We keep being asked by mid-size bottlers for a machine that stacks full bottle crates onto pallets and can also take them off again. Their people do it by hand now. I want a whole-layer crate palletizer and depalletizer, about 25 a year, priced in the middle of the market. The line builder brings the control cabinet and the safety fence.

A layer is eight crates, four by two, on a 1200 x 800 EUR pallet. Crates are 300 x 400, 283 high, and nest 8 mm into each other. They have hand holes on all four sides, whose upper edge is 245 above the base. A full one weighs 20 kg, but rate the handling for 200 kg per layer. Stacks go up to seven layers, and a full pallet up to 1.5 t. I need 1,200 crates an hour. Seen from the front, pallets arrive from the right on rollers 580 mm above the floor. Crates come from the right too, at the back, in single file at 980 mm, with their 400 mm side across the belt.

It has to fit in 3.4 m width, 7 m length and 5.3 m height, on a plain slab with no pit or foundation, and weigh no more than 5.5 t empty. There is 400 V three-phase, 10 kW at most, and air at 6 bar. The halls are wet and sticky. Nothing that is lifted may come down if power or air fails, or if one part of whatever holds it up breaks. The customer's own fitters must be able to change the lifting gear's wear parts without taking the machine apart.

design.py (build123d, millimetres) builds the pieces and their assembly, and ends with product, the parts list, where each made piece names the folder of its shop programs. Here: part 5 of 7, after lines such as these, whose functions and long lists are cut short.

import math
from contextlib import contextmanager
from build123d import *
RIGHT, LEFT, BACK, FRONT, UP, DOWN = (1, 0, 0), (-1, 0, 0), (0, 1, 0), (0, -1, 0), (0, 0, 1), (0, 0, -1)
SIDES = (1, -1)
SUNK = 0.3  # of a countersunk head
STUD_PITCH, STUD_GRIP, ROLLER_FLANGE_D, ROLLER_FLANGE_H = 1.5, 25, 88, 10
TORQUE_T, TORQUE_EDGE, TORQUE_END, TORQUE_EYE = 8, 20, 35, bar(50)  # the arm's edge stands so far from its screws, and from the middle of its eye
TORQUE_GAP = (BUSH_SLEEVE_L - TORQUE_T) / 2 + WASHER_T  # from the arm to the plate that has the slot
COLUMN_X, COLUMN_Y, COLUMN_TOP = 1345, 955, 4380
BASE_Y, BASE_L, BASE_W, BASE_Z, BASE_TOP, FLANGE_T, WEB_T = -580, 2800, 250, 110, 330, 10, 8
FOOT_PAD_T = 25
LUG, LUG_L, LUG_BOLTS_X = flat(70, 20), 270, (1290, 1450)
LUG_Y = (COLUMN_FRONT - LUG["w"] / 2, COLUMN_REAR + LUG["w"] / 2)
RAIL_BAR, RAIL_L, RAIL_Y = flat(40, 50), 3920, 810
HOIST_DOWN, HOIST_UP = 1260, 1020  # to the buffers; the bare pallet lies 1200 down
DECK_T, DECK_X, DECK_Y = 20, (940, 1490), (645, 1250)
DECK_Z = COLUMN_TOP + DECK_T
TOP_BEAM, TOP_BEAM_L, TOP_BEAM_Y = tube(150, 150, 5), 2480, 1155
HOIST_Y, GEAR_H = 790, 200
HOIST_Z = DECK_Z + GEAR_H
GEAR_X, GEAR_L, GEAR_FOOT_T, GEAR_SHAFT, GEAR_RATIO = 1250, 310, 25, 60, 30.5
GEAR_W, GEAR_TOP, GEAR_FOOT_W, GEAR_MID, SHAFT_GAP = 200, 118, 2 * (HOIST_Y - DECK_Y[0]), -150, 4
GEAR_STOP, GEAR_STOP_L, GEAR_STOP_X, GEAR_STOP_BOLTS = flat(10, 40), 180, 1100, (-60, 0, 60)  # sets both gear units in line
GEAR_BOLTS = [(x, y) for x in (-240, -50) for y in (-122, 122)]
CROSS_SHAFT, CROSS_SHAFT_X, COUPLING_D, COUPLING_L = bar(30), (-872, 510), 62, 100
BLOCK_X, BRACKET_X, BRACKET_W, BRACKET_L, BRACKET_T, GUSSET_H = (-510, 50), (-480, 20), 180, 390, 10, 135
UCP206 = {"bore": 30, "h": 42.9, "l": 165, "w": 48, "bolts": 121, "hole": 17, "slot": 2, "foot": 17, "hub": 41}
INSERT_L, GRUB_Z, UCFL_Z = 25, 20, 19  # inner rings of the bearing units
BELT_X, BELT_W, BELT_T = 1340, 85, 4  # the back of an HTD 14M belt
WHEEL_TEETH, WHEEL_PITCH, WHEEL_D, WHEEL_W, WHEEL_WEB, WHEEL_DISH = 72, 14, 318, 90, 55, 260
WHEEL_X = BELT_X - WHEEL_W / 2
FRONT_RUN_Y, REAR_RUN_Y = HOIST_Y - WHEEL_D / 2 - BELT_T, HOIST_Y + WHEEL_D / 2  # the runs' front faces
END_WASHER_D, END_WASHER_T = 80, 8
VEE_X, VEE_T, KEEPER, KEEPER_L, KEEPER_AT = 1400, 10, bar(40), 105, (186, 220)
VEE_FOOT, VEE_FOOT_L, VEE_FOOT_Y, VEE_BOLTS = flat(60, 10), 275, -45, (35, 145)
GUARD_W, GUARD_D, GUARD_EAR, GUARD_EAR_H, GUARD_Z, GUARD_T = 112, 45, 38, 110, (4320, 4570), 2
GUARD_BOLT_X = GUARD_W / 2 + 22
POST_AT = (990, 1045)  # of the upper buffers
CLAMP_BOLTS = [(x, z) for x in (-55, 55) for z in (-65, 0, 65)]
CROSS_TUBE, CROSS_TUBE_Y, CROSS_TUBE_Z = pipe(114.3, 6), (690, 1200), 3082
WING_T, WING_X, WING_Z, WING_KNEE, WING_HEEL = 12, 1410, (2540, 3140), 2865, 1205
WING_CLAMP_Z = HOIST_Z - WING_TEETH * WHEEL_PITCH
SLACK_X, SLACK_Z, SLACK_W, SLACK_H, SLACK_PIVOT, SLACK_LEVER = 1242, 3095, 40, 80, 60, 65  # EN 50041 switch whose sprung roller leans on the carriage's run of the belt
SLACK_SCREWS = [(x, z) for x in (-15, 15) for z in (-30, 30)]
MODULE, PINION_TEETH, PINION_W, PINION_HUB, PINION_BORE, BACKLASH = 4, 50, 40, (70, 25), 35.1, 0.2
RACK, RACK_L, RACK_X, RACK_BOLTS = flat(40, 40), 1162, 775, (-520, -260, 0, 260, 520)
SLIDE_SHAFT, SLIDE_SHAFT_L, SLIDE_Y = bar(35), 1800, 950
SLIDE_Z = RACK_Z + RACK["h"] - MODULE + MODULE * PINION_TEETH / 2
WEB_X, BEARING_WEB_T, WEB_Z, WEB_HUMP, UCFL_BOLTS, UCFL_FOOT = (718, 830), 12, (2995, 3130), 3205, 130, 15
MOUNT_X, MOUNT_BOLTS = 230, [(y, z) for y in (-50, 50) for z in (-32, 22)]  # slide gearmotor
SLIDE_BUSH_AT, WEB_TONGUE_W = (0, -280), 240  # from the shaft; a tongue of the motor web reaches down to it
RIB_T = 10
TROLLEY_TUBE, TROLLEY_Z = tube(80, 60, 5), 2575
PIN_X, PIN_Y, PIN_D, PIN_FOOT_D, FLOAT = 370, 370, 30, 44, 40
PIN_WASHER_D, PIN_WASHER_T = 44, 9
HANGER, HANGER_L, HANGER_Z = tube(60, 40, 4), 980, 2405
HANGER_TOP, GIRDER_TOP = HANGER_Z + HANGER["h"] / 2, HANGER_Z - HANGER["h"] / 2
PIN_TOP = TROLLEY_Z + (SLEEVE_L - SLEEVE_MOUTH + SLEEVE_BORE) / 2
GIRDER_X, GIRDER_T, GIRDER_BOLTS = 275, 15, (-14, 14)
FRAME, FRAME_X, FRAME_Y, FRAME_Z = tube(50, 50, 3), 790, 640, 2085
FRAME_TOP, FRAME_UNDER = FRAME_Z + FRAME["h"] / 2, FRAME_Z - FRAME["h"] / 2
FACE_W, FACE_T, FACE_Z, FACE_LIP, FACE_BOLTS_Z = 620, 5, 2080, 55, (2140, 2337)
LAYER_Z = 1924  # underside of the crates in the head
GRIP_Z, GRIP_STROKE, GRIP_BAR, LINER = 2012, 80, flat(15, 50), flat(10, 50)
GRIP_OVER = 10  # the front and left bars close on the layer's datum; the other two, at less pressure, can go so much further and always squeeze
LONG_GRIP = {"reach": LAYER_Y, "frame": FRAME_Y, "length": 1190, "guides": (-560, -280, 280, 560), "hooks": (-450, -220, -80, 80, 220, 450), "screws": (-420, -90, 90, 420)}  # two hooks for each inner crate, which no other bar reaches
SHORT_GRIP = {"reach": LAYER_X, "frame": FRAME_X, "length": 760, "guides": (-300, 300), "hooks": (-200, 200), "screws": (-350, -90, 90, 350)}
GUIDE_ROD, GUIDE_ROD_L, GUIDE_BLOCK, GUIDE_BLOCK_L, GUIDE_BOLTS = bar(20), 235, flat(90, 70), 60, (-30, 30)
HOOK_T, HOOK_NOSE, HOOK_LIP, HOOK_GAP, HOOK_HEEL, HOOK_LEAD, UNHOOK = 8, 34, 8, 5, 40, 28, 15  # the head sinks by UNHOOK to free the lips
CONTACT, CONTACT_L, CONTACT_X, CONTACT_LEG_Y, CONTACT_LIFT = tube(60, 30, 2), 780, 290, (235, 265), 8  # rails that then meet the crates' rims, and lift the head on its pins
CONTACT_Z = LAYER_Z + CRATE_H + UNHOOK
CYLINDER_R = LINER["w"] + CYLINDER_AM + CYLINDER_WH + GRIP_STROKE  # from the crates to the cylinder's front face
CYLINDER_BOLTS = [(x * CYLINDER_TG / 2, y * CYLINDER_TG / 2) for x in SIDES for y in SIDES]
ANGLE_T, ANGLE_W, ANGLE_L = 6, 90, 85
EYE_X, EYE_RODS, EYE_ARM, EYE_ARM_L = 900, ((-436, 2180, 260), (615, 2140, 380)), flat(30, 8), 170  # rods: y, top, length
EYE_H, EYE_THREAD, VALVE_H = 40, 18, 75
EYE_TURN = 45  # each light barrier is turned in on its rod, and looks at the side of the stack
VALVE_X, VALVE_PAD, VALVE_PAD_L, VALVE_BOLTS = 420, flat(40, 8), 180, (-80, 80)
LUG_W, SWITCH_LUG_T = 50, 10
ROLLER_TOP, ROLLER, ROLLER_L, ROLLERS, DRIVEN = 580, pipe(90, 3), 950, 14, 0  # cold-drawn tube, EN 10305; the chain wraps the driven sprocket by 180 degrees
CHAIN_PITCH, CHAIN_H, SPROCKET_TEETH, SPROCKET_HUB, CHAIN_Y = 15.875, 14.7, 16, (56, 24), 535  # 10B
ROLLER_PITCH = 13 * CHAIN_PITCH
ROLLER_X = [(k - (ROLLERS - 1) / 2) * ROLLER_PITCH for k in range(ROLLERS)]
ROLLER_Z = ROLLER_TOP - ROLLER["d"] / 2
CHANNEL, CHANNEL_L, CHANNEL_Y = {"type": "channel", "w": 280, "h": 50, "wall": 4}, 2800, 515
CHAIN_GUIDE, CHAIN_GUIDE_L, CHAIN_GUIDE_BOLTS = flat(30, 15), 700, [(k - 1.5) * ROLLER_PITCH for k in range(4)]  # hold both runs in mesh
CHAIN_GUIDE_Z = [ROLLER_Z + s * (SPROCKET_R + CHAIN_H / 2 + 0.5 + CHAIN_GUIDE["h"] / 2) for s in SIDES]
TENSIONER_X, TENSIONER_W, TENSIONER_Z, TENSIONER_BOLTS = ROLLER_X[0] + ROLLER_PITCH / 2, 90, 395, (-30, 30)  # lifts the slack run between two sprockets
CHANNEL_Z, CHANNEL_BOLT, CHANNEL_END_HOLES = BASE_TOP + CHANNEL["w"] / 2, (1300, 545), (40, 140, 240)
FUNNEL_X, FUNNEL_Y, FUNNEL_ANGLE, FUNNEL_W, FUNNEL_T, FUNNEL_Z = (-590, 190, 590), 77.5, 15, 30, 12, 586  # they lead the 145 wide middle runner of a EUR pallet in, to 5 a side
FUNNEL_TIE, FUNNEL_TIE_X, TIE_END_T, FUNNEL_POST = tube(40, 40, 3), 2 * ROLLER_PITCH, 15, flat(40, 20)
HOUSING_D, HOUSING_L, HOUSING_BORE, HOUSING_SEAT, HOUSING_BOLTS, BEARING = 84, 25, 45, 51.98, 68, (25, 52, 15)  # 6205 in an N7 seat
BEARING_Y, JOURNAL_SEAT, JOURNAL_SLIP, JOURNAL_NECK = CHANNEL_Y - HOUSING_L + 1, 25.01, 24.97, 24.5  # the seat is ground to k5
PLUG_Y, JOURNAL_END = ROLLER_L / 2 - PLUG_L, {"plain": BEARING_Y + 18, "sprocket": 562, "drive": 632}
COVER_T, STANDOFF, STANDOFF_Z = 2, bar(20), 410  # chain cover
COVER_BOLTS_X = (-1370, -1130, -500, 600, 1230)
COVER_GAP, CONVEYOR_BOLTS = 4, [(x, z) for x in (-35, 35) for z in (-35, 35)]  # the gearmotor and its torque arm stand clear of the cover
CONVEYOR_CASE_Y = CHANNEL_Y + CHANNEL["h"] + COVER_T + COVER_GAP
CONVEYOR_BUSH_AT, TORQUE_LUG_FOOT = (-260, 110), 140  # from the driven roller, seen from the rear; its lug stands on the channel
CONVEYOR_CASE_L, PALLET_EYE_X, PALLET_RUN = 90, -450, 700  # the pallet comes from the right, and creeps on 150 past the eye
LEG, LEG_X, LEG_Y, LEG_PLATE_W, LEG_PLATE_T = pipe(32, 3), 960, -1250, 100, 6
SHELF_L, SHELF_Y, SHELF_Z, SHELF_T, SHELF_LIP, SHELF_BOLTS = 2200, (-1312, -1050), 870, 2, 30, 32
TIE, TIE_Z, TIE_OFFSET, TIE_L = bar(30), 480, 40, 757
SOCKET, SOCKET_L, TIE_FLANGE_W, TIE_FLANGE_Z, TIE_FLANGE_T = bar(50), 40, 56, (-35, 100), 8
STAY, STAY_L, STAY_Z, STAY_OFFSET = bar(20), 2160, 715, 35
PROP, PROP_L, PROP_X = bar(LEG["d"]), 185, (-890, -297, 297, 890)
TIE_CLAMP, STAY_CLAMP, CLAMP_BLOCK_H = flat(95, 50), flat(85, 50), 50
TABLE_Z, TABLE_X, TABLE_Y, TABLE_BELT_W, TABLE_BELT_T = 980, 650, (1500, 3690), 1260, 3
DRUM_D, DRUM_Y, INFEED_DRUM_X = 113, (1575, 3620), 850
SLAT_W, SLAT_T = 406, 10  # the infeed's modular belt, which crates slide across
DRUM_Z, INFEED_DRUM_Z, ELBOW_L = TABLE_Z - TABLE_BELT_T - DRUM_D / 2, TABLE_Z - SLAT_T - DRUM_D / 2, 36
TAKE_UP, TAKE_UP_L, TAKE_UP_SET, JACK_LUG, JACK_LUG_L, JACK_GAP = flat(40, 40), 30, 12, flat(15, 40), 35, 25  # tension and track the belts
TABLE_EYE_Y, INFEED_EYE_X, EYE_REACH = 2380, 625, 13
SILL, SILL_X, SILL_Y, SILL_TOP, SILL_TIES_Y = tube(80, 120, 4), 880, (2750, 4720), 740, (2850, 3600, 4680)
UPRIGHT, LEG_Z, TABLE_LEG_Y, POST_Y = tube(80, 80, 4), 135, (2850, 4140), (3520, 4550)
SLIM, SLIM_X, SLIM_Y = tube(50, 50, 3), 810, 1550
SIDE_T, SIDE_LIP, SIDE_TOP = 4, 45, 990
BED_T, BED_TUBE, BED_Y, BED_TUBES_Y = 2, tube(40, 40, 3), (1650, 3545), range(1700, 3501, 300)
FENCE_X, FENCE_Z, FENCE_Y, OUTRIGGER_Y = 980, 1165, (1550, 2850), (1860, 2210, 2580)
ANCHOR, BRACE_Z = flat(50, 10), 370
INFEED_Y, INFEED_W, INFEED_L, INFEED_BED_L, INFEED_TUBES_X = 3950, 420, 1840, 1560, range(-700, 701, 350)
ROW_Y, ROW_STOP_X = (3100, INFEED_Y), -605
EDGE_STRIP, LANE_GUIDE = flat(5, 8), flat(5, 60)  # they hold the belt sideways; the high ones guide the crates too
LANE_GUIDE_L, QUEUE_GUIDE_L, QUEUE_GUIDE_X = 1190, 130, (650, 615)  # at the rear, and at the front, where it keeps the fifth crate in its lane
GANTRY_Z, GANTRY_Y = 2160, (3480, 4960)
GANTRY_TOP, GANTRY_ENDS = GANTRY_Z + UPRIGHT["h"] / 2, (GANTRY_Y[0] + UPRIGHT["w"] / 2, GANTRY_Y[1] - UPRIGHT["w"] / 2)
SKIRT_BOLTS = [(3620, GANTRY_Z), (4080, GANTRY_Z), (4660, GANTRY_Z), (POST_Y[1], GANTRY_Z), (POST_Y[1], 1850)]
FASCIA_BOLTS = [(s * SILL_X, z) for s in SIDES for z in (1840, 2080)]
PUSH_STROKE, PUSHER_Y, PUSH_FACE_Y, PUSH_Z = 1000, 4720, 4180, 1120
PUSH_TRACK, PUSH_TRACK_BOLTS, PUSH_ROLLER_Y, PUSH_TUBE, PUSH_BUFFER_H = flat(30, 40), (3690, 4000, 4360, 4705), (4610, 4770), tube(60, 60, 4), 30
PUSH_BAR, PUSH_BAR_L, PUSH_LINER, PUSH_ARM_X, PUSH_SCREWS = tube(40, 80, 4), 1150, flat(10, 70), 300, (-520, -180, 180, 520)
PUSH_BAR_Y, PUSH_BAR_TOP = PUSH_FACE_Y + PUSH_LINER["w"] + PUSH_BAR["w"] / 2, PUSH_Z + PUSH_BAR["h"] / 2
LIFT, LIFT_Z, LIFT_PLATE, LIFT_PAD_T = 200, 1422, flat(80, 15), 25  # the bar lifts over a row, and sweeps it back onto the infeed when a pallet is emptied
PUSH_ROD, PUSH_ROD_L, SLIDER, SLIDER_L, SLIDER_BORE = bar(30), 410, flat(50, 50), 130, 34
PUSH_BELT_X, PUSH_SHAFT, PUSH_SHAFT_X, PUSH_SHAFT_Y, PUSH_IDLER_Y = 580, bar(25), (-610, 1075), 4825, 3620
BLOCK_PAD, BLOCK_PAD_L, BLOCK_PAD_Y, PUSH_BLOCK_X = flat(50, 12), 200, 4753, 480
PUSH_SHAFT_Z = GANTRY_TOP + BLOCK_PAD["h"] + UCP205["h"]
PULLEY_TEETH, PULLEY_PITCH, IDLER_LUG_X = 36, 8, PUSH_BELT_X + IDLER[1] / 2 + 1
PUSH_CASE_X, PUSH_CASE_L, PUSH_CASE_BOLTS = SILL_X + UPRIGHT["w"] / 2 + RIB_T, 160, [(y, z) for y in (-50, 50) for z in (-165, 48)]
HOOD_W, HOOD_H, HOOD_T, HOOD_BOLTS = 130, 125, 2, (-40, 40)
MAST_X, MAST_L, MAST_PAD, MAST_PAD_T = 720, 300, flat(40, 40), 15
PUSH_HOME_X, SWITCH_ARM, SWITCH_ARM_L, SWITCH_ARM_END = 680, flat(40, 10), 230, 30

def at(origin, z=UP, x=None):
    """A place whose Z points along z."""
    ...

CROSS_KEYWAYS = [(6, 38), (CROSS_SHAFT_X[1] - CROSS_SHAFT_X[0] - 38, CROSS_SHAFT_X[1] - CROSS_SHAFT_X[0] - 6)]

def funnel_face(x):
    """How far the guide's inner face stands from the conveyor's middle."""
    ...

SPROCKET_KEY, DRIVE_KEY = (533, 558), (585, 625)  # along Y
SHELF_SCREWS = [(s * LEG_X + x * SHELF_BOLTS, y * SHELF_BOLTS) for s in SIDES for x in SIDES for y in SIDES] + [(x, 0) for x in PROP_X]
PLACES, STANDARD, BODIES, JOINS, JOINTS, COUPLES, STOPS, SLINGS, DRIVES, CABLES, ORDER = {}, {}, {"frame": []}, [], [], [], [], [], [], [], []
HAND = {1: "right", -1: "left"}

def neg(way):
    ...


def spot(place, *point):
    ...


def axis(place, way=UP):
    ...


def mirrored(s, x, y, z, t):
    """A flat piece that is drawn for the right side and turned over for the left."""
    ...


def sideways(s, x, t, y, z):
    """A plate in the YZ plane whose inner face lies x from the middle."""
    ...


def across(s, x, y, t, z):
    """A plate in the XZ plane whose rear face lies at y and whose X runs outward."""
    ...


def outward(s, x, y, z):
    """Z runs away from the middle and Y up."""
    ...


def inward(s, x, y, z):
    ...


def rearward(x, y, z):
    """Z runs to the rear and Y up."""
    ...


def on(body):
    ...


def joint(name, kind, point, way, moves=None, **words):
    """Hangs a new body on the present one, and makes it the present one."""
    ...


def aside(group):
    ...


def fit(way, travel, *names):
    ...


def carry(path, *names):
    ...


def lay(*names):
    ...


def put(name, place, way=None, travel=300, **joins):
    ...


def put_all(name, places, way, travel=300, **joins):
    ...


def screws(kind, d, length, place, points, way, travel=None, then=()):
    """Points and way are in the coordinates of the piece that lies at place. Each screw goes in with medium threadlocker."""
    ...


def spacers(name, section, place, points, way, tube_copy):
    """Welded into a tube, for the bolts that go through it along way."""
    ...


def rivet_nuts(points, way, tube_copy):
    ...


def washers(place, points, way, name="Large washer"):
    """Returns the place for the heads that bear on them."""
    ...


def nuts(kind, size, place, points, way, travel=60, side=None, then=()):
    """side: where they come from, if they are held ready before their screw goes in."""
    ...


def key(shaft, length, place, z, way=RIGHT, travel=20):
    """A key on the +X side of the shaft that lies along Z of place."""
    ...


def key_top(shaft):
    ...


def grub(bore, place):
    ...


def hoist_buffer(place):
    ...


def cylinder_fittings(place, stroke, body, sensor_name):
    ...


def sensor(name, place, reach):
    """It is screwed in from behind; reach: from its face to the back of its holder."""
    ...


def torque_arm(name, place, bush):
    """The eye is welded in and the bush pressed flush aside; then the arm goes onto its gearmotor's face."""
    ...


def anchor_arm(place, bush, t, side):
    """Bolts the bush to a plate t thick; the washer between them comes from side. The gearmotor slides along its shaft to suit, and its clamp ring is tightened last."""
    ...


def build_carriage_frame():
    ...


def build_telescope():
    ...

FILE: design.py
def build_slide_drive():
    def on_shaft(x, s):
        return at((x, SLIDE_Y, SLIDE_Z), (s, 0, 0), DOWN)

    d, mount, units = SLIDE_SHAFT["d"], inward(1, MOUNT_X, SLIDE_Y, SLIDE_Z), []
    arm = mount * Pos(0, 0, -TORQUE_T)

    def flange_unit(x, way, s):
        units.append(at((s * x, SLIDE_Y, SLIDE_Z), (way, 0, 0), (0, way, 0)))
        with on("carriage"):
            housing = put("Flange unit", units[-1])
        fit((s, 0, 0), 250, housing, put("Flange unit insert", units[-1]))
        grub(d, units[-1])

    with aside("slide drive"), joint("slide shaft", "hinge", (0, SLIDE_Y, SLIDE_Z), RIGHT):
        output = put("Slide gearmotor shaft", on_shaft(MOUNT_X, -1), clamp=[put("Slide shaft", on_shaft(SLIDE_SHAFT_L / 2, -1), UP)])  # each hollow shaft's clamp ring is drawn in one with it
        with on("carriage"), aside("slide gearmotor"):
            case = put("Slide gearmotor", mount)
            fit(UP, 300, case, output)
            torque_arm("Slide torque arm", arm, SLIDE_BUSH_AT)
            screws("Bolt", 10, 25, arm, MOUNT_BOLTS, UP)
        fit(RIGHT, SLIDE_SHAFT_L / 2, "@slide gearmotor")
        for s in SIDES:
            flange_unit(WEB_X[0] - BEARING_WEB_T - UCFL_Z, -s, s)
            place, z = on_shaft(s * (RACK_X + PINION_W / 2), -s), PINION_W + PINION_HUB[1] / 2
            key(d, 56, place, PINION_W - 5)
            put("Slide pinion", place, (s, 0, 0), 200)
            screws("Set screw", 8, 12, place, [(key_top(d) + 12, 0, z)], LEFT)
            screws("Set screw", 8, 16, place, [(0, d / 2 + 16, z)], FRONT)
            flange_unit(WEB_X[1] + BEARING_WEB_T + UCFL_Z, s, s)
    fit(UP, 500, "@slide drive")
    for place in units:
        screws("Bolt", 14, 45, place, [(e * UCFL_BOLTS / 2, 0, UCFL_FOOT - UCFL_Z) for e in SIDES], DOWN)
        nuts("Nut", 14, place, [(e * UCFL_BOLTS / 2, 0, -BEARING_WEB_T - UCFL_Z) for e in SIDES], DOWN, 20)
    anchor_arm(arm, SLIDE_BUSH_AT, BEARING_WEB_T, BACK)
    COUPLES.append({"follows": "slide shaft", "drive": "slide", "ratio": 360 / (math.pi * MODULE * PINION_TEETH), "between": ["Slide pinion-1", "Slide rack-1"]})
    DRIVES.append({"joint": "slide", "by": [case, output], "rated": 2800, "peak": 5600, "speed": 500, "brake": True})


GRIPS = {"rear grip": (BACK, LONG_GRIP), "front grip": (FRONT, LONG_GRIP), "right grip": (RIGHT, SHORT_GRIP), "left grip": (LEFT, SHORT_GRIP)}
OVERTRAVEL = {"rear grip": GRIP_OVER, "front grip": 0, "right grip": GRIP_OVER, "left grip": 0}
OPENED = {name: GRIP_STROKE - over for name, over in OVERTRAVEL.items()}


def grip_frame(name):
    """Z runs outward from the crates' wall at the height of the bar, and Y up."""
    way, grip = GRIPS[name]
    return at((way[0] * grip["reach"], way[1] * grip["reach"], GRIP_Z), way, (-way[1], way[0], 0))


def cylinder_place(name):
    return grip_frame(name) * at((0, 0, CYLINDER_R - OVERTRAVEL[name]), DOWN, BACK)


def guide_places(name):
    grip = GRIPS[name][1]
    return [grip_frame(name) * Pos(t, FRAME_UNDER - GRIP_Z - GUIDE_BLOCK["h"] / 2, grip["frame"] - grip["reach"] - FRAME["w"] / 2 - GUIDE_BLOCK_L / 2) for t in grip["guides"]]


GUIDE_HEADS = [(x, GUIDE_BLOCK["h"] / 2 + FRAME["h"], GUIDE_BLOCK_L / 2) for x in GUIDE_BOLTS]


def build_grip(name):
    (way, grip), base = GRIPS[name], grip_frame(name)
    size = "Long" if grip is LONG_GRIP else "Short"
    for place in guide_places(name):
        guide = put("Guide block", place, DOWN, 50)
        screws("Bolt", 8, 65, place, GUIDE_HEADS, FRONT)
        for z, end in ((0, DOWN), (GUIDE_BLOCK_L, UP)):
            put("Guide bush", place * at((0, GRIP_Z - FRAME_UNDER + GUIDE_BLOCK["h"] / 2, z), end), axis(place, end), 30, press=[guide])
    cylinder = cylinder_place(name)
    body = put("Cylinder body", cylinder)
    with joint(name, "slide", base.position, way, range=[-OVERTRAVEL[name], OPENED[name]]):
        rod = put("Cylinder rod", cylinder * Pos(0, 0, OPENED[name]))
        fit(way, 200, body, rod)
    screws("Cap screw", 8, 20, cylinder, [(*p, ANGLE_T) for p in CYLINDER_BOLTS], DOWN, 300, [(0, 0, -200)])
    cylinder_fittings(cylinder, GRIP_STROKE, body, "Cylinder sensor")
    with on(name):
        back = LINER["w"] + GRIP_BAR["w"]
        nuts("Thin nut", "16x1.5", base, [(0, 0, back + 8)], DOWN, 40)
        with aside(name):
            part = put(f"{size} grip bar", base * at((-grip["length"] / 2, 0, back - GRIP_BAR["w"] / 2), RIGHT, UP), UP)
            put_all("Hook", [base * at((t + HOOK_T / 2, GRIP_BAR["h"] / 2, 0), LEFT, UP) for t in grip["hooks"]], UP, weld=[part])
            put_all("Guide rod", [base * Pos(t, 0, back) for t in grip["guides"]], way)
            screws("Flat screw", 10, 35, base, [(t, 0, LINER["w"] + SUNK) for t in grip["guides"]], UP)
            put(f"{size} centring rail", base * at((-grip["length"] / 2, 0, LINER["w"] / 2), RIGHT, UP), neg(way))
            screws("Flat screw", 6, 20, base, [(t, 0, SUNK) for t in grip["screws"]], UP)
        carry([[-c * (GUIDE_ROD_L + 10) for c in way], (0, 0, -300)], "@" + name)
    force = 785 if OVERTRAVEL[name] else 1178  # at 4 and at 6 bar
    DRIVES.append({"joint": name, "by": [body, rod], "rated": force, "peak": force, "speed": 100})


def eye_place(s, y, top, length):
    return at((s * EYE_X, y, top - length + EYE_THREAD), UP, (0, s, 0)) * Rot(Z=math.copysign(EYE_TURN, s * y))


def build_head():
    with joint("float", "slide", (0, 0, TROLLEY_Z), UP, "head", range=[0, FLOAT], holds_by="load"):
        with aside("head"):
            rear = put("Long frame tube", at((-FRAME_X, FRAME_Y - FRAME["w"] / 2, FRAME_Z), RIGHT), UP)
            shorts = put_all("Short frame tube", [rearward(s * (FRAME_X - FRAME["w"] / 2), FRAME["w"] - FRAME_Y, FRAME_Z) for s in SIDES], FRONT, weld=[rear])
            longs = [rear, put("Long frame tube", at((-FRAME_X, FRAME["w"] / 2 - FRAME_Y, FRAME_Z), RIGHT), FRONT, weld=shorts)]
            girders = put_all("Head girder", [at((s * GIRDER_X - GIRDER_T / 2, 0, FRAME_TOP), RIGHT) for s in SIDES], UP, weld=longs)
            for s, girder in zip(SIDES, girders):
                put("Contact rail", rearward(s * CONTACT_X, -CONTACT_L / 2, CONTACT_Z + CONTACT["h"] / 2), DOWN, weld=[girder])
            fit(DOWN, 100, *[put("Cylinder angle", grip_frame(name) * Pos(0, 0, CYLINDER_R - OVERTRAVEL[name] - ANGLE_T), weld=[frame]) for name, frame in zip(GRIPS, longs + shorts)])
            for name, frame in zip(GRIPS, longs + shorts):
                for place in guide_places(name):
                    spacers("Frame spacer", FRAME, place, GUIDE_HEADS, FRONT, frame)
            put("Valve pad", at((VALVE_X - VALVE_PAD_L / 2, FRAME_Y - FRAME["w"] / 2, FRAME_TOP + VALVE_PAD["h"] / 2), RIGHT), UP, weld=[rear])
            for s, short in zip(SIDES, shorts):
                fit(UP, 100, *[put("Eye arm", outward(s, FRAME_X - 40, y, FRAME_TOP + EYE_ARM["h"] / 2), weld=[frame]) for (y, top, length), frame in zip(EYE_RODS, (short, rear))])
            for name in GRIPS:
                build_grip(name)
            put("Valve terminal", VALVES, UP)
            screws("Cap screw", 6, 10, VALVES, [(x, 0, 4) for x in VALVE_BOLTS], DOWN)
            for s in SIDES:
                face = at((0, s * (FRAME_Y + FACE_T), FACE_Z), (0, -s, 0), (s, 0, 0))
                put("Perforated plate", face, (0, s, 0))
                screws("Bolt", 8, 20, face, [(e * GIRDER_X, z - FACE_Z) for e in SIDES for z in FACE_BOLTS_Z], UP)
                for y, top, length in EYE_RODS:
                    screws("Threaded rod", 12, length, Pos(s * EYE_X, y), [(0, 0, top)], DOWN)
                    for way in (UP, DOWN):
                        nuts("Nut", 12, Pos(s * EYE_X, y, FRAME_TOP + EYE_ARM["h"] / 2), [(0, 0, way[2] * EYE_ARM["h"] / 2)], way, length)
                    eye = eye_place(s, y, top, length)
                    nuts("Nut", 12, eye, [(0, 0)], UP, 40, DOWN)
                    put("Light barrier", eye, DOWN, 30)
            with aside("hanger"):
                beam = put("Hanger beam", at((-HANGER_L / 2, PIN_Y, HANGER_Z), RIGHT), UP)
                sides = put_all("Hanger side", [rearward(s * (HANGER_L - HANGER["w"]) / 2, HANGER["w"] / 2 - PIN_Y, HANGER_Z) for s in SIDES], FRONT, weld=[beam])
                beams = [beam, put("Hanger beam", at((-HANGER_L / 2, -PIN_Y, HANGER_Z), RIGHT), FRONT, weld=sides)]
                bolts = {e: [(s * GIRDER_X, e * PIN_Y + y, HANGER_TOP) for s in SIDES for y in GIRDER_BOLTS] for e in SIDES}
                for e, beam in zip(SIDES, beams):
                    spacers("Pin spacer", HANGER, Pos(0, 0, GIRDER_TOP), [(x, y) for x, y in PINS if y == e * PIN_Y], UP, beam)
                    spacers("Girder spacer", HANGER, Pos(), bolts[e], DOWN, beam)
                put_all("Float pin", [at((*p, HANGER_TOP)) for p in PINS], UP)
                screws("Bolt", 16, 65, Pos(0, 0, GIRDER_TOP), PINS, UP)
            fit(UP, 300, "@hanger")
            screws("Bolt", 8, 55, Pos(), bolts[1] + bolts[-1], DOWN)
        fit(DOWN, 400, "@head")
        put_all("Pin washer", [at((*p, PIN_TOP)) for p in PINS], UP, 50)
        screws("Bolt", 12, 30, Pos(0, 0, PIN_TOP + PIN_WASHER_T), PINS, DOWN)
    STOPS.extend([{"joint": "float", "at": 0, "between": ["Pin washer-1", "Pin sleeve-1"]}, {"joint": "float", "at": FLOAT, "between": ["Float pin-1", "Pin sleeve-1"]}])


PINS = [(x, s * PIN_Y) for s in SIDES for x in (PIN_X, -PIN_X)]
VALVES = Pos(VALVE_X, FRAME_Y - FRAME["w"] / 2, FRAME_TOP + VALVE_PAD["h"])


def build_carriage():
    with joint("hoist", "slide", (0, RAIL_Y, CROSS_TUBE_Z), UP, "carriage", range=[-HOIST_DOWN, HOIST_UP]):
        with aside("carriage"):
            build_carriage_frame()
            build_telescope()
            build_slide_drive()
            with on("trolley"):
                build_head()
        fit(UP, COLUMN_TOP - LAYER_Z + 400, "@carriage")
        for s in SIDES:
            switch = rearward(s * SLACK_X, FRONT_RUN_Y, SLACK_Z)
            fit(UP, 200, put("Slack switch", switch), put("Slack lever", outward(s, SLACK_X + SLACK_W / 2, FRONT_RUN_Y + SLACK_W / 2, SLACK_Z + SLACK_PIVOT)))
            screws("Cap screw", 5, 60, switch, [(*p, -WING_T) for p in SLACK_SCREWS], UP)
            nuts("Nut", 5, switch, [(*p, SLACK_W) for p in SLACK_SCREWS], UP, 15)
    STOPS.extend([{"joint": "hoist", "at": -HOIST_DOWN, "between": ["Cheek-1", "Hoist buffer plunger-1"]}, {"joint": "hoist", "at": HOIST_UP, "between": ["Strike plate-1", "Hoist buffer plunger-3"]}])


def build_top_frame():
    face, top = TOP_BEAM_Y - TOP_BEAM["w"] / 2, HOIST_Z - UCP206["h"] - BRACKET_T
    with aside("top frame"):
        beam = put("Top beam", at((-TOP_BEAM_L / 2, TOP_BEAM_Y, DECK_Z + TOP_BEAM["h"] / 2), RIGHT), UP)
        put_all("Drive deck", [mirrored(s, COLUMN_X, COLUMN_Y, COLUMN_TOP, DECK_T) for s in SIDES], DOWN, weld=[beam])
        for s, x in zip((-1, 1), BRACKET_X):
            gussets = put_all("Bracket gusset", [at((x + (e * BRACKET_W - BRACKET_T) / 2, face, top), RIGHT) for e in SIDES], FRONT, weld=[beam])
            put("Bracket plate", mirrored(s, s * x, HOIST_Y, top, BRACKET_T), UP, weld=gussets)
        for s in SIDES:
            hoist_buffer(at((s * POST_AT[0], POST_AT[1], COLUMN_TOP), DOWN))
            stop = at((s * GEAR_STOP_X - GEAR_STOP_L / 2, DECK_Y[0] - GEAR_STOP["w"] / 2, COLUMN_TOP + GEAR_STOP["h"] / 2), RIGHT)
            put("Gear stop", stop, FRONT)
            screws("Bolt", 10, 25, Pos(s * GEAR_STOP_X, DECK_Y[0] - GEAR_STOP["w"], COLUMN_TOP + DECK_T / 2), [(x, 0) for x in GEAR_STOP_BOLTS], BACK)
    fit(UP, 400, "@top frame")
    screws("Bolt", 16, 40, Pos(0, 0, DECK_Z), [(s * LUG_BOLTS_X[1], y) for s in SIDES for y in LUG_Y], DOWN)


def build_hoist_drive(weight_clamps):
    right, left = (outward(s, GEAR_X, HOIST_Y, HOIST_Z) for s in SIDES)
    line, d = at((0, HOIST_Y, HOIST_Z), RIGHT), CROSS_SHAFT["d"]
    outputs = {}
    for s, name, place in ((1, "Drive gear output", right), (-1, "Idle gear output", left)):
        with joint(f"{HAND[s]} wheel", "hinge", line.position, RIGHT):
            outputs[s] = put(name, place)
    with joint("hoist rotor", "hinge", line.position, RIGHT):
        rotor, pinion = put("Hoist rotor", right), put("Idle gear input", at(left.position, LEFT))
    fit(UP, 400, put("Idle gear case", left), put("Input cover", left), outputs[-1], pinion)
    screws("Bolt", 16, 45, left, [(y, GEAR_FOOT_T - GEAR_H, x) for x, y in GEAR_BOLTS], FRONT)
    couplings = [line * Pos(0, 0, x + e * SHAFT_GAP / 2) for x, e in zip(CROSS_SHAFT_X, (-1, 1))]
    blocks = [line * Pos(0, 0, x) for x in BLOCK_X]
    with aside("cross shaft"), on("hoist rotor"):
        put("Cross shaft", line * Pos(0, 0, CROSS_SHAFT_X[0]), UP)
        for place, way in zip(blocks, (LEFT, RIGHT)):
            with on("frame"):
                housing = put("Hoist pillow block", place)
            fit(way, 600, housing, put("Hoist pillow insert", place))
        for (z0, z1), place, way in zip(CROSS_KEYWAYS, couplings, (LEFT, RIGHT)):
            key(d, 32, line, CROSS_SHAFT_X[0] + (z0 + z1) / 2)
            put("Coupling", place, way, 80)
    carry([(70, 0, 0), (0, 0, 300)], "@cross shaft")
    for place in blocks:
        feet = [(s * UCP206["bolts"] / 2, UCP206["foot"] - UCP206["h"], 0) for s in SIDES]
        screws("Bolt", 14, 45, washers(place, feet, BACK, "Washer M14"), feet, FRONT)
        nuts("Nut", 14, place * Pos(0, -UCP206["foot"] - BRACKET_T), feet, FRONT, 30)
    motor_parts = [put(name, right) for name in ("Drive gear case", "Hoist stator", "Hoist brake", "Motor cowl", "Hoist encoder")]
    carry([(70, 0, 0), (0, 0, 400)], *motor_parts, outputs[1], rotor)
    screws("Bolt", 16, 45, right, [(y, GEAR_FOOT_T - GEAR_H, x) for x, y in GEAR_BOLTS], FRONT)
    screws("Bolt", 16, 40, Pos(0, 0, DECK_Z), [(s * LUG_BOLTS_X[0], y) for s in SIDES for y in LUG_Y], DOWN)
    with on("hoist rotor"):
        for place in couplings:
            screws("Set screw", 8, 16, place, [(0, d / 2 + 16, e * COUPLING_L / 4) for e in SIDES], FRONT)
        for place in blocks:
            grub(d, place)
    for s, place, weight_clamp in zip(SIDES, (right, left), weight_clamps):
        with on(f"{HAND[s]} wheel"):
            hub = place * Pos(0, 0, WHEEL_X - GEAR_X)
            wheel = put("Hoist wheel", hub, (s, 0, 0), 100)
            put("End washer", hub * Pos(0, 0, WHEEL_WEB), (s, 0, 0), 60)
            screws("Bolt", 20, 40, hub, [(0, 0, WHEEL_WEB + END_WASHER_T)], DOWN)
        belt = put("Hoist belt", line * Pos(0, 0, s * BELT_X))
        lay(belt)
        with on("carriage"):
            clamp = put("Belt clamp", rearward(s * BELT_X, FRONT_RUN_Y, WING_CLAMP_Z), BACK, 40)
            screws("Bolt", 10, 35, washers(rearward(s * BELT_X, FRONT_RUN_Y - WING_T, WING_CLAMP_Z), CLAMP_BOLTS, DOWN), CLAMP_BOLTS, UP)
        JOINS.extend([[belt, clamp, "clamp"], [belt, weight_clamp, "clamp"]])
        SLINGS.append([belt, "carriage", f"{HAND[s]} counterweight"])  # it runs over its wheel and never folds
        shoe = rearward(s * (VEE_X + VEE_T + VEE_FOOT["w"] / 2), HOIST_Y + VEE_FOOT_Y, DECK_Z + VEE_FOOT["h"] / 2)
        with aside(f"{HAND[s]} keeper"):
            put("Vee foot", shoe, (s, 0, 0), weld=[put("Keeper vee", sideways(s, VEE_X, VEE_T, HOIST_Y, DECK_Z), UP)])
            keepers = [(e * KEEPER_AT[0], KEEPER_AT[1], 0) for e in SIDES]
            put_all("Belt keeper", [inward(s, VEE_X, HOIST_Y, DECK_Z) * Pos(*p) for p in keepers], (-s, 0, 0))
            screws("Bolt", 12, 30, outward(s, VEE_X + VEE_T, HOIST_Y, DECK_Z), keepers, DOWN)
        fit((s, 0, 0), 200, f"@{HAND[s]} keeper")
        screws("Bolt", 10, 25, shoe, [(0, VEE_FOOT["h"] / 2, y) for y in VEE_BOLTS], FRONT)
        guard = at((s * BELT_X, DECK_Y[0], GUARD_Z[0]), FRONT, UP)
        put("Wheel guard", guard, FRONT)
        screws("Bolt", 8, 16, guard, [(COLUMN_TOP + DECK_T / 2 - GUARD_Z[0], e * GUARD_BOLT_X, GUARD_T) for e in SIDES], DOWN)
        if s > 0:
            COUPLES.append({"follows": "right wheel", "drive": "hoist", "ratio": -360 / (WHEEL_TEETH * WHEEL_PITCH), "between": [wheel, clamp], "belt": belt})
    COUPLES.append({"follows": "hoist rotor", "drive": "right wheel", "ratio": GEAR_RATIO, "between": [rotor, outputs[1]], "unit": True})
    COUPLES.append({"follows": "left wheel", "drive": "hoist rotor", "ratio": 1 / GEAR_RATIO, "between": [outputs[-1], pinion], "unit": True})
    DRIVES.append({"joint": "hoist", "by": ["Hoist stator-1", rotor], "rated": 6500, "peak": 16000, "speed": 800, "brake": True})


def build_pallet_guides():
    ties = [s * FUNNEL_TIE_X for s in SIDES]
    with aside("pallet guides"):
        guides = put_all("Pallet guide", [at((0, 0, FUNNEL_Z + FUNNEL_T * (s < 0)), (0, 0, s)) for s in SIDES], UP)
        for x in ties:
            posts = [put("Guide post", at((x, s * (funnel_face(x) + FUNNEL_W / 2), ROLLER_Z + FUNNEL_TIE["h"] / 2)), DOWN, weld=[guide]) for s, guide in zip(SIDES, guides)]
            tie = put("Guide tie", rearward(x, TIE_END_T - CHANNEL_Y, ROLLER_Z), DOWN, weld=posts)
            for s in SIDES:
                put("Tie end", at((x, s * (CHANNEL_Y - TIE_END_T), ROLLER_Z), (0, s, 0)), (0, s, 0), 50, weld=[tie])
    fit(UP, 300, "@pallet guides")
    for s in SIDES:
        screws("Bolt", 10, 20, Pos(0, s * (CHANNEL_Y + CHANNEL["wall"]), ROLLER_Z), [(x, 0) for x in ties], (0, -s, 0))


def build_pallet_conveyor():
    rear, front = (at((CHANNEL_L / 2, s * CHANNEL_Y, CHANNEL_Z), LEFT, (0, 0, s)) for s in SIDES)
    driven, top = ROLLER_X[DRIVEN], BASE_TOP + CHANNEL["w"]
    standoffs, mount = [(x, STANDOFF_Z) for x in COVER_BOLTS_X], rearward(driven, CONVEYOR_CASE_Y, ROLLER_Z)
    with aside("rear channel"):
        channel = put("Rear channel", rear, UP)
        put_all("Standoff", [at((x, CHANNEL_Y + CHANNEL["wall"], z), BACK) for x, z in standoffs], BACK, weld=[channel])
        put("Eye lug", rearward(PALLET_EYE_X, CHANNEL_Y + 2 + EYE_REACH, top), UP, weld=[channel])
        put("Torque lug", mount * Pos(0, 0, -TORQUE_GAP - RIB_T), UP, weld=[channel])
        for s in SIDES:
            put("Channel end", sideways(s, CHANNEL_L / 2, CHANNEL["wall"], CHANNEL_Y, BASE_TOP), (s, 0, 0), 50, weld=[channel])
        y = CHANNEL_Y + CHANNEL["wall"] + CHAIN_GUIDE["w"] / 2
        put_all("Chain guide", [at((4 * k * ROLLER_PITCH - CHAIN_GUIDE_L / 2, y, z), RIGHT) for k in (-1, 0, 1) for z in CHAIN_GUIDE_Z], BACK, 60)
        screws("Bolt", 6, 20, Pos(0, CHANNEL_Y), [(x, 0, z) for x in ROLLER_X[1:-1] for z in CHAIN_GUIDE_Z], BACK)
    carry([(0, 0, 20), (0, -1000, 0)], "@rear channel")
    screws("Bolt", 10, 16, Pos(0, 0, BASE_TOP + CHANNEL["wall"]), [(s * CHANNEL_BOLT[0], CHANNEL_BOLT[1]) for s in SIDES], DOWN, then=[(0, 60, 0), (0, 0, 400)])
    names = [f"pallet roller {k + 1}" for k in range(ROLLERS)]
    for k, (name, x) in enumerate(zip(names, ROLLER_X)):
        with aside(name), joint(name, "hinge", (x, 0, ROLLER_Z), BACK):
            roller = put("Roller tube", at((x, -ROLLER_L / 2, ROLLER_Z), BACK), UP)
            ends = [put(kind, at((x, s * PLUG_Y, ROLLER_Z), (0, s, 0), UP), (0, s, 0), 50, weld=[roller]) for s, kind in zip(SIDES, ("Drive journal" if k == DRIVEN else "Sprocket journal", "Plain journal"))]
            for s, end in zip(SIDES, ends):
                seat = at((x, s * BEARING_Y, ROLLER_Z), (0, s, 0))
                inner = put("Bearing inner ring", seat, press=[end])
                with on("frame"):
                    outer = put("Bearing outer ring", seat)
                    housing = at((x, s * CHANNEL_Y, ROLLER_Z), (0, -s, 0))
                    if s > 0:
                        group = f"fixed bearing {k + 1}"
                        with aside(group):  # the housing's back lies on the anvil, and the ram bears on the outer ring
                            put("Bearing housing", housing, FRONT, press=[outer])
                            fit(FRONT, HOUSING_L, inner, outer)
                        fit(BACK, 250, "@" + group)  # a sleeve through the housing's bore bears on the inner ring, and the far journal's end on the anvil
                    else:
                        fit(FRONT, 250, inner, outer)
                        put("Floating housing", housing, FRONT, 250)
    carry([(0, -220, 0), (0, 0, 200)], *["@" + name for name in names])
    bolts = [(x + e * HOUSING_BOLTS / 2, 0, ROLLER_Z) for x in ROLLER_X for e in SIDES]
    screws("Bolt", 8, 16, Pos(0, CHANNEL_Y + CHANNEL["wall"]), bolts, FRONT, 70, [(0, 0, 300)])
    with aside("front channel"):
        channel = put("Front channel", front, UP)
        for s in SIDES:
            put("Channel end", sideways(s, CHANNEL_L / 2, CHANNEL["wall"], -CHANNEL_Y - CHANNEL["h"], BASE_TOP), (s, 0, 0), 50, weld=[channel])
    fit(FRONT, 300, "@front channel")
    screws("Bolt", 10, 16, Pos(0, 0, BASE_TOP + CHANNEL["wall"]), [(s * CHANNEL_BOLT[0], -CHANNEL_BOLT[1]) for s in SIDES], DOWN)
    screws("Bolt", 8, 16, Pos(0, -CHANNEL_Y - CHANNEL["wall"]), bolts, BACK)
    build_pallet_guides()
    box = rearward(TENSIONER_X, CHANNEL_Y + CHANNEL["wall"], TENSIONER_Z)
    fit(BACK, 60, put("Chain tensioner", box), put("Tensioner shoe", box))
    screws("Bolt", 6, 20, box, [(x, 0, -CHANNEL["wall"]) for x in TENSIONER_BOLTS], UP)
    d = BEARING[0]
    for k, (name, x) in enumerate(zip(names, ROLLER_X)):
        with on(name):
            hub = at((x, CHAIN_Y, ROLLER_Z), BACK, UP)
            key(d, 25, hub, sum(SPROCKET_KEY) / 2 - CHAIN_Y, RIGHT, 8)
            carry([(0, 125, 0), (0, 0, 300)], put("Sprocket", hub))
            screws("Set screw", 6, 12, hub, [(key_top(d) + 12, 0, GRUB_Z - 4)], LEFT)
        if k != DRIVEN:
            COUPLES.append({"follows": name, "drive": names[DRIVEN], "between": [f"Sprocket-{k + 1}", f"Sprocket-{DRIVEN + 1}"], "belt": "Roller chain-1"})
    lay(put("Roller chain", at((ROLLER_X[0], CHAIN_Y, ROLLER_Z), FRONT)))
    y = CHANNEL_Y + CHANNEL["h"] + COVER_T
    carry([(0, 75, 0), (0, 0, 300)], put("Chain cover", at((0, y, ROLLER_Z), FRONT)))
    screws("Bolt", 8, 16, Pos(0, y), [(x, 0, z) for x, z in standoffs], FRONT)
    with on(names[DRIVEN]):
        hub = at((driven, CONVEYOR_CASE_Y, ROLLER_Z), BACK, UP)
        key(d, 40, hub, sum(DRIVE_KEY) / 2 - CONVEYOR_CASE_Y)
        output = put("Pallet gearmotor shaft", hub, clamp=["Drive journal-1"])
    with aside("pallet gearmotor"):
        case = put("Pallet gearmotor", mount)
        fit(UP, 300, case, output)
        torque_arm("Pallet torque arm", mount, CONVEYOR_BUSH_AT)
        screws("Flat screw", 8, 25, mount, [(*p, SUNK) for p in CONVEYOR_BOLTS], UP)
    carry([(0, 65, 0), (0, 0, 300)], "@pallet gearmotor")
    anchor_arm(mount, CONVEYOR_BUSH_AT, RIB_T, UP)
    sensor("Photo eye", at((PALLET_EYE_X, CHANNEL_Y + 2, top + LUG_W / 2), BACK), EYE_REACH + SWITCH_LUG_T)
    DRIVES.append({"joint": names[DRIVEN], "by": [case, output], "rated": 155, "peak": 310, "speed": 258, "brake": True})

def build_front_guard():
    y, stay_y = -CHANNEL_Y - CHANNEL["wall"], LEG_Y - STAY_OFFSET
    for s in SIDES:
        root = at((s * (LEG_X + TIE_OFFSET), y, TIE_Z), FRONT)
        with aside(f"{HAND[s]} tie"):
            flange = put("Tie flange", root, UP)
            put("Tie rod", root * Pos(0, 0, TIE_FLANGE_T), FRONT, weld=[put("Tie socket", root * Pos(0, 0, TIE_FLANGE_T), FRONT, weld=[flange])])
        fit(FRONT, 100, f"@{HAND[s]} tie")
    screws("Bolt", 10, 35, Pos(0, -CHANNEL_Y, TIE_Z), [(s * (LEG_X + TIE_OFFSET), 0) for s in SIDES], FRONT)
    clamps = []

    def clamp(name, section, x, z, way, side):
        place = at((x, LEG_Y, z - CLAMP_BLOCK_H / 2), UP, way) * Pos(section["w"] / 2 - 28)
        put(name, place, side, SHELF_Z - z + CLAMP_BLOCK_H)
        screws("Set screw", 8, 12, place, [(-section["w"] / 2, 0, CLAMP_BLOCK_H / 2)], RIGHT)
        clamps.append((place, section))

    for s in SIDES:
        with aside(f"{HAND[s]} guard leg"):
            foot = at((s * LEG_X, LEG_Y, LEG_PLATE_T))
            collar = put("Leg socket", foot, UP, weld=[put("Leg plate", at((s * LEG_X, LEG_Y, 0)), UP)])
            leg = put("Guard leg", foot, UP, weld=[collar])
            clamp("Tie clamp", TIE_CLAMP, s * LEG_X, TIE_Z, (s, 0, 0), UP)
            clamp("Stay clamp", STAY_CLAMP, s * LEG_X, STAY_Z, FRONT, UP)
            put("Leg plate", at((s * LEG_X, LEG_Y, SHELF_Z - LEG_PLATE_T)), UP, weld=[leg])
        fit(FRONT, 100, f"@{HAND[s]} guard leg")
    shelf = at((0, LEG_Y, SHELF_Z))
    with aside("front guard"):
        put("Front guard", shelf, UP)
        put_all("Guard prop", [at((x, LEG_Y, SHELF_Z - PROP_L)) for x in PROP_X], DOWN)
        screws("Bolt", 6, 12, shelf, [(*p, SHELF_T) for p in SHELF_SCREWS[-len(PROP_X):]], DOWN)
    fit(UP, 300, "@front guard")
    screws("Bolt", 6, 10, shelf, [(*p, SHELF_T) for p in SHELF_SCREWS[:-len(PROP_X)]], DOWN)
    for x in PROP_X:
        clamp("Stay clamp", STAY_CLAMP, x, STAY_Z, FRONT, DOWN)
    put("Stay rod", at((-STAY_L / 2, stay_y, STAY_Z), RIGHT), RIGHT, STAY_L)
    for place, section in clamps:
        screws("Set screw", 8, 12, place, [(section["w"] / 2, 0, CLAMP_BLOCK_H / 2)], LEFT)


def build_table_frame():
    z, inner = SILL_TOP - SILL["h"] / 2, SILL_X - SILL["w"] / 2
    right = put("Table sill", rearward(SILL_X, SILL_Y[0], z), UP)
    ties = put_all("Sill tie", [at((-inner, y, z), RIGHT) for y in SILL_TIES_Y], LEFT, weld=[right])
    sills = [right, put("Table sill", rearward(-SILL_X, SILL_Y[0], z), LEFT, weld=ties)]
    put("Box panel", rearward(0, SILL_Y[1], z), BACK, weld=ties[-1:])
    for s, sill in zip(SIDES, sills):
        for y in TABLE_LEG_Y:
            leg = put("Table leg", at((s * SILL_X, y, LEG_Z), UP, (-s, 0, 0)), DOWN, weld=[sill])
            put("Foot pad", at((s * SILL_X, y, LEG_Z - FOOT_PAD_T)), DOWN, weld=[leg])
            spacers("Leg spacer", UPRIGHT, outward(s, SILL_X + UPRIGHT["w"] / 2, y, BRACE_Z), [(0, 0)], DOWN, leg)
    mid = (sum(TABLE_Y) / 2, (SIDE_TOP + SILL_TOP) / 2)
    sides = [put(f"{HAND[s].title()} table side", outward(s, TABLE_X, *mid), UP, weld=ties[:2]) for s in SIDES]
    slim = put("Slim tie", at((-SLIM_X - SLIM["w"] / 2, SLIM_Y, SILL_TOP - SLIM["h"] / 2), RIGHT), DOWN, weld=sides)
    for s, side in zip(SIDES, sides):
        leg = put("Slim leg", at((s * SLIM_X, SLIM_Y, LEG_Z)), DOWN, weld=[slim])
        put("Foot pad", at((s * SLIM_X, SLIM_Y, LEG_Z - FOOT_PAD_T)), DOWN, weld=[leg])
        put("Table anchor", outward(s, SLIM_X + SLIM["w"] / 2, SLIM_Y, BASE_TOP + ANCHOR["h"] / 2), (s, 0, 0), weld=[leg])
        outriggers = put_all("Outrigger", [across(s, TABLE_X + SIDE_T, y + RIB_T / 2, RIB_T, DRUM_Z) for y in OUTRIGGER_Y], (s, 0, 0), weld=[side])
        put("Table fence", rearward(s * FENCE_X, FENCE_Y[0], FENCE_Z), UP, weld=outriggers)
    z = TABLE_Z - TABLE_BELT_T - BED_T
    tubes = put_all("Table bed tube", [at((-TABLE_X, y, z - BED_TUBE["h"] / 2), RIGHT) for y in BED_TUBES_Y], UP, weld=sides)
    put("Table bed", at((0, BED_Y[0], z)), UP, weld=tubes)
    belt_fittings("table", sides, TABLE_EYE)
    sides = [put(f"{name} infeed side", at((0, INFEED_Y + s * INFEED_W / 2, (TABLE_Z - 4 + SILL_TOP) / 2), (0, s, 0), (-s, 0, 0)), UP, weld=sills) for s, name in zip(SIDES, ("Rear", "Front"))]
    belt_fittings("infeed", sides, INFEED_EYE)
    z = TABLE_Z - SLAT_T - BED_T
    tubes = put_all("Infeed bed tube", [rearward(x, INFEED_Y - INFEED_W / 2, z - BED_TUBE["h"] / 2) for x in INFEED_TUBES_X], UP, weld=sides)
    put("Infeed bed", at((0, INFEED_Y, z)), UP, weld=tubes)
    for name, section, s, x, under in (("Edge strip", EDGE_STRIP, -1, -INFEED_BED_L / 2, tubes[:-1]), ("Lane guide", LANE_GUIDE, 1, -LANE_GUIDE_L / 2, tubes[1:-1]),
                                       *[("Queue guide", LANE_GUIDE, s, x, tubes[-1:]) for s, x in zip(SIDES, QUEUE_GUIDE_X)]):
        put(name, at((x, INFEED_Y + s * (INFEED_W - section["w"]) / 2, z + section["h"] / 2), RIGHT), UP, weld=under)
    put("Row stop", at((ROW_STOP_X - RIB_T, INFEED_Y, TABLE_Z - 4), RIGHT), UP, weld=sides)
    gantry, posts = [], {}
    for s, sill in zip(SIDES, sills):
        posts[s] = [put("Front post", at((s * SILL_X, POST_Y[0], SILL_TOP)), UP, weld=[sill]), put("Rear post", at((s * SILL_X, POST_Y[1], SILL_TOP), UP, (-s, 0, 0)), UP, weld=[sill])]
        gantry.append(put("Gantry side", at((s * SILL_X, GANTRY_Y[0], GANTRY_Z), BACK, (-s, 0, 0)), UP, weld=posts[s]))
    ends = [put(name, at((UPRIGHT["w"] / 2 - SILL_X, y, GANTRY_Z), RIGHT), UP, weld=gantry) for name, y in zip(("Gantry front", "Gantry rear"), GANTRY_ENDS)]
    for s, side in zip(SIDES, gantry):
        spacers("Gantry spacer", UPRIGHT, Pos(s * (SILL_X + UPRIGHT["w"] / 2), 0, GANTRY_Z), [(0, y) for y in PUSH_TRACK_BOLTS], (-s, 0, 0), side)
    put_all("Block pad", [rearward(s * PUSH_BLOCK_X, BLOCK_PAD_Y, GANTRY_TOP + BLOCK_PAD["h"] / 2) for s in SIDES], UP, weld=ends[1:])
    put("Block pad", rearward(SILL_X, BLOCK_PAD_Y, GANTRY_TOP + BLOCK_PAD["h"] / 2), UP, weld=gantry[:1])
    put("Mast pad", MAST, UP, weld=ends[:1])
    put_all("Idler lug", [sideways(s, IDLER_LUG_X, STUD_GRIP, GANTRY_Y[0], GANTRY_TOP) for s in SIDES], UP, weld=ends[:1])
    put("Pusher mount", at((PUSH_CASE_X - TORQUE_T - TORQUE_GAP - RIB_T, PUSH_SHAFT_Y, PUSH_SHAFT_Z), RIGHT), DOWN, weld=gantry[:1])
    put("Switch arm", rearward(PUSH_HOME_X, PUSHER_Y - SWITCH_ARM_END, GANTRY_TOP - UPRIGHT["h"] - SWITCH_ARM["h"] / 2), DOWN, weld=ends[1:])
    for s, side in zip(SIDES, gantry):
        for y, z in SKIRT_BOLTS:
            rivet_nuts([(s * (SILL_X + UPRIGHT["w"] / 2), y, z)], (s, 0, 0), side if z == GANTRY_Z else posts[s][1])
        rivet_nuts([(x, GANTRY_Y[0], z) for x, z in FASCIA_BOLTS if s * x > 0], FRONT, posts[s][0])
        rivet_nuts([(s * PUSH_BELT_X + x, GANTRY_ENDS[1], GANTRY_TOP) for x in HOOD_BOLTS], UP, ends[1])


MAST = Pos(MAST_X, GANTRY_ENDS[0], GANTRY_TOP)
TABLE_EYE, INFEED_EYE = outward(1, TABLE_X + 5, TABLE_EYE_Y, SIDE_TOP + LUG_W / 2), rearward(INFEED_EYE_X, INFEED_Y + INFEED_W / 2 + 5, TABLE_Z - 4 + LUG_W / 2)
FORKS = {"table": inward(-1, TABLE_X, DRUM_Y[1], DRUM_Z), "infeed": rearward(-INFEED_DRUM_X, INFEED_Y - INFEED_W / 2, INFEED_DRUM_Z)}
TAKE_UPS = {"table": [at((s * (TABLE_X + SIDE_T), DRUM_Y[0], DRUM_Z), (s, 0, 0), BACK) for s in SIDES],  # X runs toward the drum motor
            "infeed": [at((INFEED_DRUM_X, INFEED_Y + s * (INFEED_W / 2 + SIDE_T), INFEED_DRUM_Z), (0, s, 0), LEFT) for s in SIDES]}


def belt_fittings(name, sides, eye):
    put("Torque fork", FORKS[name], axis(FORKS[name]), 50, weld=sides[1:])
    for place, side in zip(TAKE_UPS[name], sides):
        put("Jack lug", place * Pos((TAKE_UP["w"] + JACK_LUG["w"]) / 2 + JACK_GAP), axis(place), 50, weld=[side])
    put("Switch lug", eye * Pos(0, -LUG_W / 2, EYE_REACH), UP, weld=sides[:1])


def build_belt_conveyor(name, places, length, belt, way, side):
    """places: of the driving and the tail drum; side: the plate that the motor's cable goes through."""
    shells = []
    for kind, place in zip(("motor", "tail"), places):
        axle = put(f"{name.title()} {kind} axle", place)
        with joint(f"{name} drum" if kind == "motor" else f"{name} tail drum", "hinge", place.position, way):
            shells.append(put(f"{name.title()} {kind} shell", place))
        fit(UP, 200, axle, shells[-1])
    for s in SIDES:
        screws("Bolt", 12, 20, places[0], [(0, 0, s * (length / 2 + SIDE_T))], (0, 0, -s))
    put("Side grommet", places[0] * Pos(0, -ELBOW_L, length / 2 + SIDE_T), axis(places[0]), 20, press=[side])
    for place in TAKE_UPS[name]:
        put("Tension block", place, axis(place), 50)
        screws("Bolt", 12, 50, place, [(0, 0, TAKE_UP_L)], DOWN)
        out = [[40 * c for c in axis(place)], (0, 0, 300)]
        nuts("Nut", 10, place, [(TAKE_UP["w"] / 2 + JACK_GAP + JACK_LUG["w"], 0, TAKE_UP_L / 2)], RIGHT, 10, then=out)
        screws("Bolt", 10, 70, place, [(TAKE_UP["w"] / 2 + 70, 0, TAKE_UP_L / 2)], LEFT, 50, out)
    lay(put(f"{name.title()} belt", belt))
    COUPLES.append({"follows": f"{name} tail drum", "drive": f"{name} drum", "between": shells[::-1], "belt": f"{name.title()} belt-1"})
    DRIVES.append({"joint": f"{name} drum", "by": [f"{name.title()} motor axle-1", shells[0]], "rated": 100, "peak": 200, "speed": 290})


LIFT_CYLINDER = at((0, PUSH_BAR_Y, LIFT_Z + LIFT_PLATE["h"]), DOWN, BACK)


def build_push_bar(sliders):
    rods = [(s * PUSH_ARM_X, PUSH_BAR_Y) for s in SIDES]
    for way in (UP, DOWN):
        fit(way, 40, *[put("Pusher bush", at((*p, LIFT_Z + SLIDER_L * (way == UP)), way), press=[slider]) for p, slider in zip(rods, sliders)])
    body = put("Lift cylinder body", LIFT_CYLINDER)
    with joint("bar lift", "slide", (0, PUSH_BAR_Y, LIFT_Z), UP, "push bar", range=[0, LIFT]):
        rod = put("Lift cylinder rod", LIFT_CYLINDER * Pos(0, 0, LIFT))
        fit(UP, 300, body, rod)
    screws("Cap screw", 8, 30, LIFT_CYLINDER, [(*p, LIFT_PLATE["h"]) for p in CYLINDER_BOLTS], DOWN)
    cylinder_fittings(LIFT_CYLINDER, LIFT, body, "Lift sensor")
    with on("push bar"):
        nuts("Thin nut", "16x1.5", Pos(0, PUSH_BAR_Y), [(0, 0, PUSH_BAR_TOP + LIFT_PAD_T + 8)], DOWN, 40)
        with aside("push bar"):
            push_bar = put("Push bar", at((-PUSH_BAR_L / 2, PUSH_BAR_Y, PUSH_Z), RIGHT), UP)
            put("Lift pad", at((0, PUSH_BAR_Y, PUSH_BAR_TOP)), UP, weld=[push_bar])
            under = Pos(0, 0, PUSH_BAR_TOP - PUSH_BAR["h"])
            spacers("Leg spacer", PUSH_BAR, under, rods, UP, push_bar)
            put_all("Pusher rod", [at((*p, PUSH_BAR_TOP)) for p in rods], UP)
            screws("Bolt", 10, 100, under, rods, UP)
            for e in SIDES:
                face = at((0, PUSH_BAR_Y + e * PUSH_BAR["w"] / 2, PUSH_Z), (0, e, 0))
                rivet_nuts([spot(face, x, 0, 0) for x in PUSH_SCREWS], (0, e, 0), push_bar)
                put("Push liner", face * at((-PUSH_BAR_L / 2, 0, PUSH_LINER["w"] / 2), RIGHT, DOWN), (0, e, 0))
                screws("Flat screw", 6, 25, face, [(x, 0, PUSH_LINER["w"] - SUNK) for x in PUSH_SCREWS], DOWN)
        fit(DOWN, 200, "@push bar")
    DRIVES.append({"joint": "bar lift", "by": [body, rod], "rated": 990, "peak": 990, "speed": 300})
